We need a live centre for the tailstock that holds tubes and hollow parts whose bore is too big for an ordinary point. Our customers run repair and pipe shops and keep asking for one that takes any bore from 50 to 110 mm without a box of loose parts. It goes into quills with a Morse 4 socket to ISO 296: 31.267 mm at the gauge line, taper 1:19.254, for shanks without a tang that reach 102.5 mm in. The quill's own screw pushes the tool out by its tail. Plan on 3,000 a year.

Work weighs up to 500 kg between chuck and centre, and the quill pushes with up to 5 kN. Top speed is 2,000 rpm, but the heavy jobs run at about 500, and there it should last 1,000 hours at full load. Runout where it holds the work: 0.02 mm at most. No end play, loaded or not, and nothing for the turner to adjust. It lives in coolant and chips, and sawn tube ends mustn't scar it. Keep it under 140 mm across so that the tool post gets past, under 140 mm out from the gauge line, and under 6.5 kg, because one person lifts it in. A customer's own fitter must be able to change the bearings.

We're a forge and machine shop. One limit to design round: our quench is slow, so carburised parts with thick sections come out too soft.

---

**What the centre has to carry**

I size for 600 kg of work, a fifth over the brief. Half of it rests on the centre, so 3 kN radial, anywhere on the holding surface. For thrust I take 6 kN, since long work warms and pushes on a locked quill. The life target is 1,000 h × 60 × 500 rpm = 30 million turns.

**1. One cone for every bore**

A single cone runs from a 43 mm nose to 125 mm, which spans 50 to 110 mm with room for chamfered tube ends. A set of exchangeable tips would be lighter in use, but it is the box of loose parts the brief rules out, and each joint adds runout.

The included angle is 80 degrees, so the cone is 41 / tan 40° = 48.9 mm long. At 60 degrees, with the same band behind it, it would be 22 mm longer and about 1 kg heavier: 6.6 kg, and 144 mm out from the gauge line. Both miss. The price of the blunter angle is that 3 kN of weight tries to slide off with 3 × tan 40° = 2.5 kN. The quill's full 5 kN covers that; a quill eased below 2.5 kN doesn't.

**2. The head turns round a fixed spindle**

The usual layout turns a spindle in a fixed body, with the cone in front. With these bearings behind the cone, the nose would stand about 138 mm from the gauge line. Putting them inside the turning head brings that to 110 mm. The moment at the quill is then 3 kN × 110 mm = 330 N m. On 31.267 mm that is 110 MPa, and thrust adds 8 MPa, which is low for quenched and tempered 42CrMo4: in this size it yields at about 650 MPa.

**3. Three bearings, each with one main job**

The load centres lie 25.3 and 74 mm behind the nose. A load at the nose puts 3 × 74 / 48.7 = 4.6 kN on the front bearing.

- **Front:** taper roller bearing 30204, rated 27.5 kN. (27.5 / 4.56)^(10/3) gives 400 million turns. A ball bearing of the same bore and outside diameter, rated about 13.5 kN, gives only 26 million. It would pass at the brief's 500 kg, but not at the 600 kg I size for.
- **Thrust:** ball bearing 51207, rated 35.1 kN. With the springs it carries 7.7 kN, so (35.1 / 7.7)³ = 95 million turns. A 30204 turned round to take the thrust as well would see 0.4 × 4.56 + 1.7 × 6 = 12 kN and last 16 million, or 29 million at the brief's limits; both fall short.
- **Rear:** ball bearing 6008-2Z, rated 16.8 kN. Its worst case is a load square to the cone's large end, whose line meets the axis 101 mm behind the nose. That gives 3 × 76 / 48.7 = 4.7 kN and 46 million turns.

Thrust passes from a bore step in the head, through the balls, to a 53 mm collar on the spindle. Both shoulders reach past the 48.5 mm ball track.

**4. No end play and no adjustment**

A disc spring pushes the front inner ring back with 1,520 N. The force runs through the rollers and outer ring into the thrust bearing and collar, so both bearings stay closed without work. Under 4.56 kN the rollers push back with 4.56 / (2 × 1.7) = 1.34 kN, still less than the spring gives. A nut could do this, but someone would have to reset it as the bearings wear.

The spring bears on a shim and a screwed-down cap, and the shim sets its height. A wave washer takes up the rear bearing's clearance with 140 N.

The inner rings must slide to follow the springs, and they stand still under the load, so they may be loose. Journals and rings are paired for 0.002 to 0.006 mm of play. The outer rings turn under a standing load and would creep if loose, so they are pressed in.

**5. Closing both ends**

At the rear, a cover screws onto an M76 × 1 hub on the head and clamps the rear outer ring. It stays 0.5 mm clear of the head's back and the hub's end, so it bears on the ring alone. It carries a 40 × 52 × 7 lip seal behind a 0.5 mm running gap that keeps chips off the lip. At 2,000 rpm the lip runs at π × 0.04 × 33.3 = 4.2 m/s.

At the nose, an M10 × 1 hole lets in grease and the M5 cap screw that holds the spring cap. The screw's head is 8.5 mm. The fine thread's core of about 8.9 mm passes it; the coarse thread's 8.4 mm would not. A slotted screw on a copper ring closes the hole.

**6. Materials and how each piece is made**

- **Cone head:** 100Cr6, forged. Cut from 130 mm bar, each head would lose about 3 kg more to chips. The forging needs draft and about 2 mm of stock. The bores step down towards the nose, so both bearing seats, the thrust step and the hub thread are cut in one chucking. Cone and band are induction hardened to about 60 HRC; carburising would come out soft in our quench. Seats and threads stay soft. The seats are ground, then the cone is ground on an arbor held in them.
- **Shank:** 42CrMo4, turned from bar, induction hardened and ground between its centres. That asks for a centre hole in each end and an undercut at each ground shoulder. Each shank's number is to be etched on the neck ahead of the taper, clear of the socket; it isn't in the model yet.
- **Rear cover, nose screw, spring cap:** C45, turned and blackened. The threads have reliefs.
- **Bought:** three bearings, disc spring, wave washer, shim, cap screw, lip seal and copper ring.

**Order of assembly**

1. Gauge the seats and pair the rings with their journals. Press the thrust bearing's tight washer against the collar, then add balls and loose washer.
2. Try the front bearing on the spindle, measure to the tip, pick the shim and take the bearing off. Record the journals, the length from collar to tip and the length of the cap's spigot under the shank's number.
3. Stand the head on its nose. Lay in spring cap, shim, disc spring and front inner ring, and press the outer ring flush with the thrust step.
4. Slide the head onto the spindle. Put the cap screw in through the nose and tighten it to 5 N m with threadlocker. That clamps with about 5 / (0.2 × 0.005) = 5 kN, over three times the spring's force.
5. Pass the wave washer and rear bearing over the shank and press the bearing in by its outer ring.
6. Press the seal into the cover and screw the cover on with a pin spanner, while a strap wrench holds the 23 mm band.
7. Fill with about 17 ml of grease, fit copper ring and nose screw, run in, and check heat and runout.

**Check against the brief**

- Bores 50 to 110 mm: met; the cone spans 43 to 125 mm.
- Morse 4, no tang, pushed out by the tail: met. The last 6.5 mm is reduced to 25 mm, so bruises stay off the taper.
- Under 140 mm across: met, 125 mm.
- Under 140 mm from the gauge line: met, 121.5 mm to the tip of the nose screw.
- Under 6.5 kg: met, 5.6 kg.
- 500 kg and 5 kN: met, sized for 600 kg and 6 kN.
- 1,000 h at 500 rpm: met by calculation. The rear bearing is shortest, at 46 million turns or about 1,500 h.
- 2,000 rpm: to be tested for heat.
- Runout 0.02 mm: to be tested. I estimate 0.012 mm at the nose.
- No end play or adjustment: met by calculation, if the shim is right.
- Coolant and chips: to be tested.
- Scarring by sawn ends: to be tested.
- Bearing change by a fitter: missed with bearings off the shelf. The cover and both screws come off with hand tools, but the rings need a puller and a press, new inner rings must be matched to the journals, and the shim must be picked again. So we must number each shank, keep a record of its journals and lengths, and sell bearings and shim as a set matched to them, which costs us stock and measuring; the change with such a set is to be tested.
- 3,000 a year: not shown. Forging and turning suit such numbers, but assembly time is not costed; the hours for machining, pairing and assembly have to be worked out before release.

**Weak spots**

- The sliding fits leave 0.004 to 0.012 mm of shake at the nose when the load reverses.
- A shim 0.1 mm too thin costs about 220 N of preload, more than the 180 N margin at 3 kN. At the brief's 500 kg the rollers push back with 1.1 kN, and the 1.3 kN left still holds them.
- Pairing rings and picking shims takes a careful fitter.
- The head has no stroke, so the turner must ease the quill as long work warms, and heavy work can slide off if he eases too far. Printed instructions in the box must tell him to stop the lathe and hold such work in a sling before he eases the quill, and until it is pushed home again. This hazard stays open: the buyer has yet to say whether his customers can work that way. If not, the head needs a sprung stroke that keeps more than 2.5 kN on the work.
- A 110 mm bore must be clear for about 51 mm, because the nose screw stands 11.5 mm proud.

design.py (build123d, millimetres) builds the pieces and their assembly, and ends with product, the parts list, where each made piece names the folder of its shop programs. Its other words: bodies: what moves as one, the first standing still; joins: how the copies of a body hold; joints: a tree, each at 0 in the pose drawn; flexible: thin and springy; order: each copy with the way it comes from, and how far; show: about six seconds of the product at work; stands: false if it is held, hung or bolted down; mounted: what a wall, door or bench holds; part_of: the larger machine; carries: the load of its use; yearly: how many are made in a year; spec: the ratings, loads, sizes and flows of such a product; turn: leaves its place by turning; fills: oil, gas, sand, potting or vacuum in a vessel, not drawn; tolerances: datums, sizes and fits that matter, by piece.

FILE: design.py
"""Bull nose live centre: a cone head that turns on three bearings round a fixed Morse 4 shank."""
import math

from build123d import *


# Bought parts, to their catalogue sizes
FRONT_BORE, FRONT_OD, FRONT_W, FRONT_R = 20, 47, 15.25, 1  # taper roller bearing 30204
FRONT_INNER_W, FRONT_OUTER_W, ROLLER_D, ROLLERS = 14, 12, 6.3, 14
RACE_ANGLE, ROLLER_LEAN, APEX, ROLLER_AT = 13.1, 11.1, 78, 87.5  # its cones meet at the apex
REAR_BORE, REAR_OD, REAR_W, REAR_R = 40, 68, 15, 1  # ball bearing 6008-2Z
REAR_INNER_LAND, REAR_OUTER_LAND, REAR_BALL_D, REAR_BALLS, SHIELD_T = 49, 59, 7.9, 12, 0.4
REAR_TRACK_R = (REAR_BORE + REAR_OD) / 4
THRUST_BORE, THRUST_OD, THRUST_W, THRUST_R = 35, 62, 18, 1  # thrust ball bearing 51207
THRUST_LOOSE_BORE, BALL_D, BALLS = 37, 10.3, 13
TRACK_R = (THRUST_BORE + THRUST_OD) / 4
DISC_BORE, DISC_OD, DISC_T, DISC_FREE = 16.3, 31.5, 1.25, 2.15  # DIN 2093 B
DISC_H = DISC_FREE - 0.5  # 1520 N on front and thrust bearing; at full load the rollers push back with 1340 N
WAVE_BORE, WAVE_OD, WAVE_T, WAVE_FREE, WAVES = 41, 48, 0.8, 3.8, 3
WAVE_H = WAVE_FREE - 1.3  # 140 N, which takes up the rear bearing's clearance
BOLT_D, BOLT_PITCH, BOLT_L, BOLT_HEAD_D, BOLT_HEAD_H = 5, 0.8, 12, 8.5, 5  # ISO 4762; it passes the nose thread's core
KEY_AF, KEY_DEPTH = 4, 2.75
SHIM_BORE, SHIM_OD, SHIM_T = 16.1, 22, 1.5  # DIN 988 16 x 22, picked for the disc's height: 220 N a step of 0.1
SEAL_BORE, SEAL_OD, SEAL_W, SEAL_OVERSIZE = 40, 52, 7, 0.2  # DIN 3760 AS; its rubber case presses in
COPPER_BORE, COPPER_OD, COPPER_T = 10.2, 14, 1  # DIN 7603

# Threads (ISO 261 fine), reliefs and edges
COVER_THREAD, PITCH, THREAD_RELIEF_W = 76, 1, 2
NOSE_THREAD, NOSE_PITCH, NOSE_RELIEF_W, NOSE_RELIEF_DEPTH = 10, 1, 1.5, 0.8
UNDERCUT, THREAD_UNDERCUT = (2, 0.2, 0.75), (2.5, 0.8, 1)  # width, depth, ramp: DIN 509 E, DIN 76 B
UNDERCUT_R = 0.6
EDGE = 0.5  # chamfer on edges that a hand or a bearing meets

# Cone head
HEAD_D, HEAD_L, NOSE_D, CONE_ANGLE = 125, 72, 43, 80
CONE_L = (HEAD_D - NOSE_D) / 2 / math.tan(math.radians(CONE_ANGLE / 2))
RECESS_D, RECESS_DEPTH = 30, 1.5  # round the nose screw
SPOT_D, SPOT_DEPTH = 15, 2  # centres and seats the sealing ring
GREASE_D = 36  # room round the disc spring
# The outer rings turn under a standing load, so both are pressed
FRONT_SEAT_D, FRONT_SEAT_BAND = FRONT_OD - 0.025, [-0.012, 0.004]  # P6
REAR_SEAT_D, REAR_SEAT_BAND = REAR_OD - 0.015, [-0.009, 0.01]  # M6
THRUST_ROOM_D = THRUST_OD + 1
HUB_CHAMFER = 0.8  # the threaded hub carries the rear seat on under the cover
CORNER_R = 0.5  # against quench cracks

# The stack inside: each front face, measured back from the head's nose
GREASE_AT, CAP_AT, FRONT_SEAT_AT, THRUST_AT, REAR_AT = 12.5, 14.5, 20, 36, 66.5
FRONT_AT = THRUST_AT - FRONT_W  # the thrust bearing's housing washer backs the front outer ring
SHIM_AT = FRONT_AT - DISC_H - SHIM_T
COLLAR_AT = THRUST_AT + THRUST_W
WAVE_AT = REAR_AT - WAVE_H
SEATS = (FRONT_SEAT_D, FRONT_SEAT_AT), (REAR_SEAT_D, REAR_AT)

# Rear cover: a cap on the head's hub; 25 N m against the rear outer ring locks both, and a strap holds the head
COVER_D, COVER_L = 82, 19
COVER_GAP = 0.5  # to the head's back and to the hub's end, so that it bears on the ring alone
COVER_FLOOR = REAR_AT + REAR_W - HEAD_L
HUB_END_AT = HEAD_L + COVER_FLOOR - COVER_GAP
RUN_OUT_D = COVER_THREAD + 0.5  # behind the cover's thread
SHIELD_ROOM_D, SHIELD_FLOOR = 62, COVER_FLOOR + 0.5  # clears the bearing's shield and inner ring
COVER_WALL, COVER_HOLE = 1.5, SEAL_BORE + 1  # shields the seal from chips
SEAL_FLOOR, SEAL_MOUTH, SEAL_SEAT_LEAD = COVER_L - COVER_WALL, SEAL_OD + 1, 1.2
SPANNER_D, SPANNER_DEPTH, SPANNER_CIRCLE, SPANNER_HOLES = 5.2, 5, 68, 2
DRILL_POINT = 118

# Shank: Morse 4 to ISO 296 / DIN 228, without tang
GAUGE_D, TAPER, TAPER_IN, TAPER_OUT = 31.267, 1 / 19.254, 102.5, 6.5
SHANK_L, TAIL_D, TAIL_L, TAIL_CHAMFER = 121.5, 25, 6.5, 1
END_AT = HEAD_L + COVER_L + SHANK_L
GAUGE_AT, TAIL_AT = END_AT - TAPER_IN, END_AT - TAIL_L
TAPER_AT = GAUGE_AT - TAPER_OUT
NECK_D, SMALL_D = GAUGE_D + TAPER_OUT * TAPER, GAUGE_D - (TAIL_AT - GAUGE_AT) * TAPER
# The inner rings stand still under the load and slide before their springs: paired for 0.002 to 0.006 of play
FRONT_JOURNAL_D, REAR_JOURNAL_D = FRONT_BORE - 0.004, REAR_BORE - 0.004
JOURNAL_BAND = [-0.008, 0]  # the same as the rings' bores, so that each journal finds its ring
THRUST_JOURNAL_D, THRUST_JOURNAL_BAND = THRUST_BORE + 0.01, [-0.008, 0.003]  # k5, pressed
COLLAR_D = 53
TIP_AT, THRUST_JOURNAL_AT = FRONT_AT + 0.75, THRUST_AT + 2  # clear of disc spring and roller cage
THRUST_LEAD = 2  # leads the thrust bearing on
SHOULDERS = (FRONT_JOURNAL_D, THRUST_JOURNAL_AT), (THRUST_JOURNAL_D, COLLAR_AT)
LAND_END_AT, LEAD_D, LEAD_L, NECK_FILLET = HEAD_L + COVER_L, 36.8, 4, 2  # lead-in for the seal
NECK_AT = LAND_END_AT + LEAD_L
CENTRE_D, CENTRE_DEPTH, CENTRE_MOUTH, CENTRE_ANGLE = 2.5, 6, 5.3, 60  # DIN 332 A, in the tail
TIP_MOUTH, TIP_BORE, TIP_BORE_DEPTH, TAP_DEPTH, CORE_DEPTH = 8.1, 5.3, 4, 12.5, 17  # DIN 332 D M5, in the tip
CORE_D = BOLT_D - BOLT_PITCH

# Spring cap: its spigot carries shim and disc spring, and is screwed down on the spindle's tip
CAP_D, CAP_SPIGOT_D = GREASE_D - 2, SHIM_BORE - 0.3  # the rim keeps it near the axis until the screw is in
CAP_L, CAP_FLANGE = TIP_AT - CAP_AT, SHIM_AT - CAP_AT
CAP_HOLE, CAP_COUNTERBORE = 5.5, 10  # ISO 273, DIN 974
CAP_CORNER_R = 0.2  # small, so that the shim lies flat

# Nose screw: a dome on a neck that narrows to its seat
DOME_D, DOME_H, SCREW_NECK_D, SCREW_NECK_H = 30, 6.5, 26, 6
DOME_R = (DOME_D**2 / 4 + DOME_H**2) / (2 * DOME_H)
SCREW_HEAD_H = SCREW_NECK_H + DOME_H
SLOT_W, SLOT_DEPTH, SLOT_ANGLE = 2, 4.5, 42
SCREW_L = 12.5

AXIS_Z = HEAD_D / 2
ON_BASE = (Align.CENTER, Align.CENTER, Align.MIN)


def boss(d, z0, z1, mode=Mode.ADD):
    with Locations((0, 0, z0)):
        Cylinder(d / 2, z1 - z0, align=ON_BASE, mode=mode)


def bore(d, z0, z1):
    boss(d, z0, z1, Mode.SUBTRACT)


def half_section(*corners):
    """A sketch to revolve about Z, from (diameter, z) corners."""
    with BuildSketch(Plane.XZ) as half:
        with BuildLine():
            Polyline([(d / 2, z) for d, z in corners], close=True)
        make_face()
    return half.sketch


def rims(piece, *places):
    """The circular edges at these (diameter, z)."""
    circles = piece.edges().filter_by(GeomType.CIRCLE)
    return [e for e in circles if any(math.dist((2 * e.radius, e.arc_center.Z), p) < 1e-3 for p in places)]


def undercut(d, z, inside=False, behind=False, form=UNDERCUT):
    """Corners of the relief on a journal of d ahead of its shoulder at z, on one behind it, or in a seat."""
    width, depth, ramp = form
    way = 1 if inside or behind else -1
    root = d + 2 * (depth if inside else -depth)
    return [(d, z + way * width), (root, z + way * (width - ramp)), (root, z)]


def point_length(d, angle=DRILL_POINT):
    return d / 2 / math.tan(math.radians(angle / 2))


def drilled(d, depth):
    """A blind hole with its drill point, down from z = 0."""
    with BuildPart() as hole:
        revolve(half_section((0, 0), (d, 0), (d, -depth), (0, -depth - point_length(d))), Axis.Z)
    return hole.part


def make_cone_head():
    """The nose lies on z = 0."""
    hub_foot = undercut(COVER_THREAD, HEAD_L, behind=True, form=THREAD_UNDERCUT)
    with BuildPart() as head:
        revolve(half_section((0, 0), (NOSE_D, 0), (HEAD_D, CONE_L), (HEAD_D, HEAD_L), *reversed(hub_foot),
                             (COVER_THREAD, HUB_END_AT), (0, HUB_END_AT)), Axis.Z)
        fillet(rims(head, hub_foot[-1]), UNDERCUT_R)
        chamfer(rims(head, (COVER_THREAD, HUB_END_AT)), HUB_CHAMFER)
        bore(RECESS_D, 0, RECESS_DEPTH)
        bore(SPOT_D, 0, SPOT_DEPTH)
        bore(NOSE_THREAD, 0, HUB_END_AT)
        bore(GREASE_D, GREASE_AT, HUB_END_AT)
        bore(THRUST_ROOM_D, THRUST_AT, HUB_END_AT)
        for d, floor in SEATS:
            bore(d, floor, HUB_END_AT)
            relief = undercut(d, floor, inside=True)
            revolve(half_section(*relief, (d, floor)), Axis.Z, mode=Mode.SUBTRACT)
            fillet(rims(head, relief[-1]), UNDERCUT_R)
        fillet(rims(head, (RECESS_D, RECESS_DEPTH), (GREASE_D, GREASE_AT), (THRUST_ROOM_D, THRUST_AT)), CORNER_R)
        chamfer(rims(head, (HEAD_D, HEAD_L), (REAR_SEAT_D, HUB_END_AT), (FRONT_SEAT_D, THRUST_AT), (RECESS_D, 0)), EDGE)
    return head.part


def make_shank():
    """Spindle, seal land and taper in one; z counts from the nose of the head that it carries."""
    front, thrust = (undercut(d, z) for d, z in SHOULDERS)
    rear = undercut(REAR_JOURNAL_D, WAVE_AT, behind=True)
    with BuildPart() as shank:
        revolve(half_section(
            (0, TIP_AT), (FRONT_JOURNAL_D, TIP_AT), *front,
            (THRUST_JOURNAL_D, THRUST_JOURNAL_AT), *thrust, (COLLAR_D, COLLAR_AT), (COLLAR_D, WAVE_AT),
            *reversed(rear), (REAR_JOURNAL_D, LAND_END_AT), (LEAD_D, NECK_AT),
            (NECK_D, NECK_AT), (NECK_D, TAPER_AT), (SMALL_D, TAIL_AT),
            (TAIL_D, TAIL_AT + EDGE), (TAIL_D, END_AT), (0, END_AT)), Axis.Z)
        fillet(rims(shank, front[-1], thrust[-1], rear[-1]), UNDERCUT_R)
        fillet(rims(shank, (NECK_D, NECK_AT)), NECK_FILLET)
        chamfer(rims(shank, (FRONT_JOURNAL_D, TIP_AT), (COLLAR_D, COLLAR_AT), (COLLAR_D, WAVE_AT)), EDGE)
        chamfer(rims(shank, (THRUST_JOURNAL_D, THRUST_JOURNAL_AT)), THRUST_LEAD)
        chamfer(rims(shank, (TAIL_D, END_AT)), TAIL_CHAMFER)
        with Locations(Location((0, 0, TIP_AT), (180, 0, 0))):  # tapped centre hole
            for d, depth in (CORE_D, CORE_DEPTH), (TIP_BORE, TIP_BORE_DEPTH):
                add(drilled(d, depth), mode=Mode.SUBTRACT)
            CounterSinkHole(BOLT_D / 2, TIP_MOUTH / 2, TAP_DEPTH, CENTRE_ANGLE)
        with Locations((0, 0, END_AT)):  # plain centre hole
            add(drilled(CENTRE_D, CENTRE_DEPTH), mode=Mode.SUBTRACT)
            CounterSinkHole(CENTRE_D / 2, CENTRE_MOUTH / 2, CENTRE_DEPTH, CENTRE_ANGLE)
    return shank.part


def make_spring_cap():
    """The face towards the nose lies on z = 0."""
    with BuildPart() as cap:
        boss(CAP_D, 0, CAP_FLANGE)
        boss(CAP_SPIGOT_D, CAP_FLANGE, CAP_L)
        bore(CAP_HOLE, 0, CAP_L)
        bore(CAP_COUNTERBORE, 0, BOLT_HEAD_H)
        fillet(rims(cap, (CAP_SPIGOT_D, CAP_FLANGE)), CAP_CORNER_R)
        chamfer(rims(cap, (CAP_D, 0), (CAP_D, CAP_FLANGE), (CAP_SPIGOT_D, CAP_L)), EDGE)
    return cap.part


def make_rear_cover():
    """z counts from the head's back."""
    with BuildPart() as cover:
        boss(COVER_D, COVER_GAP, COVER_L)
        bore(COVER_THREAD, 0, COVER_FLOOR)
        bore(RUN_OUT_D, COVER_FLOOR - THREAD_RELIEF_W, COVER_FLOOR)
        bore(SHIELD_ROOM_D, 0, SHIELD_FLOOR)
        revolve(half_section((0, SHIELD_FLOOR), (SEAL_MOUTH, SHIELD_FLOOR), (SEAL_OD, SHIELD_FLOOR + SEAL_SEAT_LEAD),
                             (SEAL_OD, SEAL_FLOOR), (0, SEAL_FLOOR)), Axis.Z, mode=Mode.SUBTRACT)
        bore(COVER_HOLE, SEAL_FLOOR, COVER_L)
        chamfer(rims(cover, (COVER_THREAD, COVER_GAP), (COVER_D, COVER_GAP),
                     (COVER_D, COVER_L), (COVER_HOLE, COVER_L)), EDGE)
        with Locations((0, 0, COVER_L)), PolarLocations(SPANNER_CIRCLE / 2, SPANNER_HOLES):
            add(drilled(SPANNER_D, SPANNER_DEPTH), mode=Mode.SUBTRACT)
    return cover.part


def make_nose_screw():
    """The face that seals lies on z = 0, the dome above it."""
    with BuildPart() as screw:
        with BuildSketch(Plane.XZ):
            with BuildLine():
                Polyline((0, SCREW_HEAD_H), (0, 0), (SCREW_NECK_D / 2, 0), (DOME_D / 2, SCREW_NECK_H))
                RadiusArc((0, SCREW_HEAD_H), (DOME_D / 2, SCREW_NECK_H), DOME_R)
            make_face()
        revolve(axis=Axis.Z)
        boss(NOSE_THREAD - 2 * NOSE_RELIEF_DEPTH, -NOSE_RELIEF_W, 0)
        boss(NOSE_THREAD, -SCREW_L, -NOSE_RELIEF_W)
        chamfer(rims(screw, (NOSE_THREAD, -SCREW_L)), NOSE_RELIEF_DEPTH)
        with BuildSketch(Plane.XY.offset(SCREW_HEAD_H)):
            Rectangle(DOME_D, SLOT_W)
        extrude(amount=-SLOT_DEPTH, mode=Mode.SUBTRACT)
    return screw.part


def make_ring(inside, outside, width):
    with BuildPart() as ring:
        boss(outside, 0, width)
        bore(inside, 0, width)
    return ring.part


def make_rear_inner_ring():
    with BuildPart() as ring:
        add(make_ring(REAR_BORE, REAR_INNER_LAND, REAR_W))
        fillet(rims(ring, (REAR_BORE, 0), (REAR_BORE, REAR_W)), REAR_R)
        with Locations((0, 0, REAR_W / 2)):
            Torus(REAR_TRACK_R, REAR_BALL_D / 2 + 0.02, mode=Mode.SUBTRACT)
    return ring.part


def make_rear_outer_ring():
    # Balls and shields are drawn as part of this ring
    with BuildPart() as ring:
        add(make_ring(REAR_OUTER_LAND, REAR_OD, REAR_W))
        fillet(rims(ring, (REAR_OD, 0), (REAR_OD, REAR_W)), REAR_R)
        with Locations((0, 0, REAR_W / 2)), PolarLocations(REAR_TRACK_R, REAR_BALLS):
            Sphere(REAR_BALL_D / 2)
        with Locations((0, 0, SHIELD_T), (0, 0, REAR_W - 2 * SHIELD_T)):
            add(make_ring(REAR_INNER_LAND + SHIELD_T, REAR_OUTER_LAND, SHIELD_T))
    return ring.part


def make_front_outer_ring():
    """Its thick end lies on z = 0."""
    slope = math.tan(math.radians(RACE_ANGLE))
    with BuildPart() as ring:
        boss(FRONT_OD, 0, FRONT_OUTER_W)
        fillet(rims(ring, (FRONT_OD, 0)), FRONT_R)
        fillet(rims(ring, (FRONT_OD, FRONT_OUTER_W)), EDGE)
        small, large = (0.04 + (APEX + z) * slope for z in (0, FRONT_OUTER_W))
        Cone(small, large, FRONT_OUTER_W, align=ON_BASE, mode=Mode.SUBTRACT)
    return ring.part


def make_front_inner_ring():
    """With rollers and cage, as it lies in the outer ring."""
    lean, half = math.radians(ROLLER_LEAN), math.radians(RACE_ANGLE - ROLLER_LEAN)
    face, low, high = (FRONT_W - share * FRONT_INNER_W for share in (1, 0.87, 0.19))  # the raceway lies between two ribs
    small, large = (0.1 + 2 * (APEX + z) * math.tan(lean - half) for z in (low, high))
    lip, rib = small + 0.24 * ROLLER_D, large + 0.7 * ROLLER_D
    cage, cage_w = (FRONT_BORE + FRONT_OD) / 4 + 0.2 * ROLLER_D, 0.82 * FRONT_INNER_W
    flare, long = cage_w / 2 * math.tan(lean), high - low
    with BuildPart() as ring:
        with Locations((0, 0, (low + high) / 2)):
            for r, mode in (cage, Mode.ADD), (cage - 0.12 * ROLLER_D, Mode.SUBTRACT):
                Cone(r - flare, r + flare, cage_w, mode=mode)
        with PolarLocations(0, ROLLERS), Locations(Pos(0, 0, -APEX) * Rot(0, ROLLER_LEAN, 0) * Pos(0, 0, ROLLER_AT)):
            Cone((ROLLER_AT - long / 2) * math.tan(half), (ROLLER_AT + long / 2) * math.tan(half), long)
        revolve(half_section((FRONT_BORE, face), (lip, face), (lip, low), (small, low), (large, high), (rib, high),
                             (rib, FRONT_W), (FRONT_BORE, FRONT_W)), Axis.Z)
        fillet(rims(ring, (FRONT_BORE, FRONT_W)), FRONT_R)
    return ring.part


def make_disc_spring():
    """At its fitted height; the outer edge stands on z = 0."""
    with BuildPart() as disc:
        revolve(half_section((DISC_OD, 0), (DISC_OD, DISC_T), (DISC_BORE, DISC_H), (DISC_BORE, DISC_H - DISC_T)), Axis.Z)
    return disc.part


def make_wave_washer():
    """At its fitted height; the lower crests lie on z = 0."""
    turns, rise = [math.radians(a) for a in range(0, 360, 10)], (WAVE_H - WAVE_T) / 2
    edges = [Edge.make_spline([(d / 2 * math.cos(a), d / 2 * math.sin(a), rise * (1 + math.cos(WAVES * a)))
                               for a in turns], periodic=True) for d in (WAVE_BORE, WAVE_OD)]
    with BuildPart() as washer:
        extrude(Face.make_surface_from_curves(*edges), amount=WAVE_T, dir=(0, 0, 1))
    return washer.part


def make_thrust_washer(inside, outside):
    with BuildPart() as washer:
        add(make_ring(inside, outside, (THRUST_W - 0.55 * BALL_D) / 2))
        fillet(rims(washer, (inside, 0), (outside, 0)), THRUST_R)
        with Locations((0, 0, THRUST_W / 2 + 0.02 * BALL_D - 0.02)):
            Torus(TRACK_R, 0.52 * BALL_D, mode=Mode.SUBTRACT)
    return washer.part


def make_thrust_balls():
    with BuildPart() as balls:
        Cylinder(TRACK_R + 0.58 * BALL_D, 0.35 * BALL_D)  # the cage
        Hole(TRACK_R - 0.58 * BALL_D)
        with PolarLocations(TRACK_R, BALLS):
            Sphere(BALL_D / 2)
    return balls.part


def make_cap_screw():
    """The head stands on z = 0."""
    with BuildPart() as screw:
        boss(BOLT_HEAD_D, 0, BOLT_HEAD_H)
        boss(BOLT_D, -BOLT_L, 0)
        chamfer(rims(screw, (BOLT_HEAD_D, BOLT_HEAD_H), (BOLT_D, -BOLT_L)), EDGE)
        with BuildSketch(Plane.XY.offset(BOLT_HEAD_H)):
            RegularPolygon(KEY_AF / 2, 6, major_radius=False)
        extrude(amount=-KEY_DEPTH, mode=Mode.SUBTRACT)
    return screw.part


def make_lip_seal():
    """The air side lies on z = 0; the section is drawn outward from the shaft."""
    room = (SEAL_OD + SEAL_OVERSIZE - SEAL_BORE) / 2
    case = [(room - 0.4, 0), (room, 0.7), (room, SEAL_W - 0.7), (room - 0.4, SEAL_W),
            (room - 1.7, SEAL_W), (room - 1.7, 2)]
    lip = [(2.1, 2), (1.8, 3), (2.1, 4), (2.1, 5.3), (2.5, 5.6), (2.1, 6.6), (1.6, 6.6), (-0.1, 5), (1.4, 2)]
    dust_lip = [(1.4, 1.3), (0, 0.7), (0, 0.3), (1.5, 0)]
    with BuildPart() as seal:
        with BuildSketch(Plane.XZ.shift_origin((SEAL_BORE / 2, 0, 0))):
            Polygon(*case, *lip, *dust_lip, align=None)
            with Locations((2.4, 4.6)):
                Circle(0.5)  # the garter spring
        revolve(axis=Axis.Z)
    return seal.part


def on_axis(x, forward=False):
    """A place x behind the nose, with the piece's z towards the tail, or forward."""
    return Location((x, 0, AXIS_Z), (0, -90 if forward else 90, 0))


if __name__ == "__main__":
    assembly = Compound(children=[
        on_axis(0) * make_shank(),  # Shank-1
        on_axis(0) * make_cone_head(),  # Cone head-1
        on_axis(HEAD_L) * make_rear_cover(),  # Rear cover-1
        on_axis(SPOT_DEPTH - COPPER_T, True) * Rot(0, 0, SLOT_ANGLE) * make_nose_screw(),  # Nose screw-1
        on_axis(SPOT_DEPTH, True) * make_ring(COPPER_BORE, COPPER_OD, COPPER_T),  # Sealing ring-1
        on_axis(THRUST_AT, True) * make_front_inner_ring(),  # Front bearing inner ring-1
        on_axis(THRUST_AT, True) * make_front_outer_ring(),  # Front bearing outer ring-1
        on_axis(THRUST_AT) * make_thrust_washer(THRUST_LOOSE_BORE, THRUST_OD),  # Thrust bearing housing washer-1
        on_axis(THRUST_AT + THRUST_W / 2) * make_thrust_balls(),  # Thrust bearing balls-1
        on_axis(COLLAR_AT, True) * make_thrust_washer(THRUST_BORE, THRUST_OD - 0.2),  # Thrust bearing shaft washer-1
        on_axis(CAP_AT) * make_spring_cap(),  # Spring cap-1
        on_axis(CAP_AT + BOLT_HEAD_H, True) * make_cap_screw(),  # Cap screw-1
        on_axis(SHIM_AT) * make_ring(SHIM_BORE, SHIM_OD, SHIM_T),  # Shim-1
        on_axis(FRONT_AT, True) * make_disc_spring(),  # Disc spring-1
        on_axis(WAVE_AT) * make_wave_washer(),  # Wave washer-1
        on_axis(REAR_AT) * make_rear_inner_ring(),  # Rear bearing inner ring-1
        on_axis(REAR_AT) * make_rear_outer_ring(),  # Rear bearing outer ring-1
        on_axis(HEAD_L + SEAL_FLOOR, True) * make_lip_seal(),  # Lip seal-1
    ])

FRONT_BEARING = ["Front bearing outer ring-1", "Front bearing inner ring-1"]
REAR_BEARING = ["Rear bearing inner ring-1", "Rear bearing outer ring-1"]
THRUST_BEARING = ["Thrust bearing shaft washer-1", "Thrust bearing balls-1", "Thrust bearing housing washer-1"]
BEARING_STEEL = {"material": "bearing steel 100Cr6", "finish": "ground steel"}
THRUST_UNIT = {"bought": "thrust ball bearing 51207, 35 x 62 x 18", **BEARING_STEEL}
FRONT_UNIT = {"bought": "taper roller bearing 30204 P5, 20 x 47 x 15.25", **BEARING_STEEL}
REAR_UNIT = {"bought": "ball bearing 6008-2Z P5 C3, 40 x 68 x 15", **BEARING_STEEL}  # its shields dam the grease ahead
ON_FRONT_JOURNAL, ON_FRONT_SEAT = ([d / 2, 0, FRONT_AT + FRONT_W / 2] for d in (FRONT_JOURNAL_D, FRONT_SEAT_D))
ON_REAR_JOURNAL, ON_REAR_SEAT = ([d / 2, 0, REAR_AT + REAR_W / 2] for d in (REAR_JOURNAL_D, REAR_SEAT_D))

product = {
    "name": "Bull nose live centre, Morse 4",
    "yearly": 3000,
    "pieces": {
        "Shank": {"folder": "shank", "material": "alloy steel 42CrMo4", "finish": "ground steel", "threads": [
            {"male": False, "d": BOLT_D, "pitch": BOLT_PITCH,
             "from": [0, 0, TIP_AT + TIP_BORE_DEPTH], "to": [0, 0, TIP_AT + TAP_DEPTH]}]},
        "Cone head": {"folder": "cone_head", "material": "bearing steel 100Cr6", "finish": "ground steel", "threads": [
            {"male": False, "d": NOSE_THREAD, "pitch": NOSE_PITCH,
             "from": [0, 0, SPOT_DEPTH], "to": [0, 0, GREASE_AT]},
            {"male": True, "d": COVER_THREAD, "pitch": PITCH,
             "from": [0, 0, HUB_END_AT], "to": [0, 0, HEAD_L + THREAD_UNDERCUT[0]]}]},
        "Rear cover": {"folder": "rear_cover", "material": "steel C45", "finish": "blackened steel", "threads": [
            {"male": False, "d": COVER_THREAD, "pitch": PITCH,
             "from": [0, 0, COVER_GAP], "to": [0, 0, COVER_FLOOR - THREAD_RELIEF_W]}]},
        "Nose screw": {"folder": "nose_screw", "material": "steel C45", "finish": "blackened steel", "threads": [
            {"male": True, "d": NOSE_THREAD, "pitch": NOSE_PITCH,
             "from": [0, 0, -SCREW_L], "to": [0, 0, -NOSE_RELIEF_W]}]},
        "Spring cap": {"folder": "spring_cap", "material": "steel C45", "finish": "blackened steel"},
        "Front bearing inner ring": {**FRONT_UNIT, "grams": 80},
        "Front bearing outer ring": {**FRONT_UNIT, "grams": 40},
        "Rear bearing inner ring": {**REAR_UNIT, "grams": 65},
        "Rear bearing outer ring": {**REAR_UNIT, "grams": 130},
        "Thrust bearing housing washer": {**THRUST_UNIT, "grams": 81.4},
        "Thrust bearing balls": {**THRUST_UNIT, "grams": 55},
        "Thrust bearing shaft washer": {**THRUST_UNIT, "grams": 83.6},
        "Cap screw": {"bought": f"ISO4762 M{BOLT_D}x{BOLT_L}"},
        "Shim": {"bought": "shim ring 16 x 22 x 1.5, steel, DIN 988", "material": "steel strip, cold rolled",
                 "finish": "steel", "grams": 2.1},
        "Disc spring": {"bought": "disc spring 31.5 x 16.3 x 1.25, DIN 2093 B, free 2.15, fitted 1.65 at 1520 N",
                        "material": "spring steel 51CrV4", "finish": "phosphated, dark grey", "grams": 5.6},
        "Wave washer": {"bought": "wave spring washer 41 x 48 x 0.8, for 40 mm shaft, free 3.8, fitted 2.5 at 140 N",
                        "material": "spring steel", "finish": "bright steel", "grams": 3.3, "flexible": True},
        "Lip seal": {"bought": "rotary shaft seal 40 x 52 x 7, type AS, nbr", "material": "rubber",
                     "finish": "black rubber", "grams": 13},
        "Sealing ring": {"bought": "flat sealing ring DIN 7603 10 x 14 x 1, copper, for M10",
                         "material": "copper, annealed", "finish": "copper", "grams": 0.64},
    },
    "tolerances": {
        "Shank": {"datums": [ON_REAR_JOURNAL, [WAVE_OD / 2, 0, WAVE_AT]], "features": [
            {"at": ON_FRONT_JOURNAL, "size": JOURNAL_BAND},
            {"at": [THRUST_JOURNAL_D / 2, 0, THRUST_AT + THRUST_W / 2], "size": THRUST_JOURNAL_BAND},
            {"at": ON_REAR_JOURNAL, "size": JOURNAL_BAND}]},
        "Cone head": {"datums": [ON_FRONT_SEAT, ON_REAR_SEAT], "features": [
            {"at": ON_FRONT_SEAT, "size": FRONT_SEAT_BAND},
            {"at": ON_REAR_SEAT, "size": REAR_SEAT_BAND}]},
    },
    "bodies": {
        "shank": ["Shank-1"],
        "head": ["Cone head-1", "Rear cover-1", "Nose screw-1", "Sealing ring-1", "Lip seal-1",
                 "Front bearing outer ring-1", "Rear bearing outer ring-1", "Thrust bearing housing washer-1"],
        "cage": ["Thrust bearing balls-1"],
    },
    "joins": [
        ["Front bearing outer ring-1", "Cone head-1", "press"],
        ["Rear bearing outer ring-1", "Cone head-1", "press"],
        ["Thrust bearing shaft washer-1", "Shank-1", "press"],
        ["Lip seal-1", "Rear cover-1", "press"],
    ],
    "joints": [
        {"name": "turn", "type": "hinge", "on": "shank", "moves": "head",
         "at": [REAR_AT, 0, AXIS_Z], "axis": [1, 0, 0]},
        # The balls roll between the washers and carry their cage round at half the head's speed
        {"name": "orbit", "type": "hinge", "on": "shank", "moves": "cage",
         "at": [THRUST_AT + THRUST_W / 2, 0, AXIS_Z], "axis": [1, 0, 0]},
    ],
    "order": [
        {"put": ["Shank-1"]},
        {"put": THRUST_BEARING, "from": [-1, 0, 0], "travel": 45},
        # The head stands on its nose; a flat punch presses the outer ring flush with the step, and the rollers stay slack
        {"group": "cone", "steps": [{"put": ["Cone head-1"]},
                                    {"put": ["Spring cap-1"], "from": [1, 0, 0], "travel": 75},
                                    {"put": ["Shim-1"], "from": [1, 0, 0], "travel": 75},
                                    {"put": ["Disc spring-1"], "from": [1, 0, 0], "travel": 75},
                                    {"put": FRONT_BEARING, "from": [1, 0, 0], "travel": 75}]},
        {"put": ["@cone"], "from": [-1, 0, 0], "travel": 75},  # the inner ring slides onto its journal
        {"put": ["Cap screw-1"], "from": [-1, 0, 0], "travel": 40},  # through the nose: 5 N m, medium threadlocker
        {"put": ["Wave washer-1"], "from": [1, 0, 0], "travel": 160},
        {"put": REAR_BEARING, "from": [1, 0, 0], "travel": 160},
        {"group": "cover", "steps": [{"put": ["Rear cover-1"]},
                                     {"put": ["Lip seal-1"], "from": [-1, 0, 0], "travel": 35}]},
        {"put": ["@cover"], "from": [1, 0, 0], "travel": 160},
        {"put": ["Sealing ring-1"], "from": [-1, 0, 0], "travel": 15},
        {"put": ["Nose screw-1"], "from": [-1, 0, 0], "travel": 25},
    ],
    "show": [{"move": {"turn": 1440, "orbit": 720}, "seconds": 6, "steady": True}],
    "stands": False,
    "mounted": ["Shank-1"],
    "part_of": "lathe",
    "carries": [{"on": ["Cone head-1"], "newtons": 3000},  # half the weight of the work
                {"on": ["Cone head-1"], "newtons": 6000, "way": [1, 0, 0]}],  # the quill's thrust
    "fills": [{"in": "Cone head-1", "of": "lithium grease", "litres": 0.017}],  # flung outward, it still reaches the balls
    "spec": {"mates": [["Shank-1", "MT4 shank", [GAUGE_AT, 0, AXIS_Z], [1, 0, 0]]],
             "loads": [{"on": "Cone head-1", "newtons": 3000, "way": [0, 0, -1], "at": [0, 0, AXIS_Z + NOSE_D / 2]}],
             "size": [224, HEAD_D, HEAD_D], "grams": 5600},
}
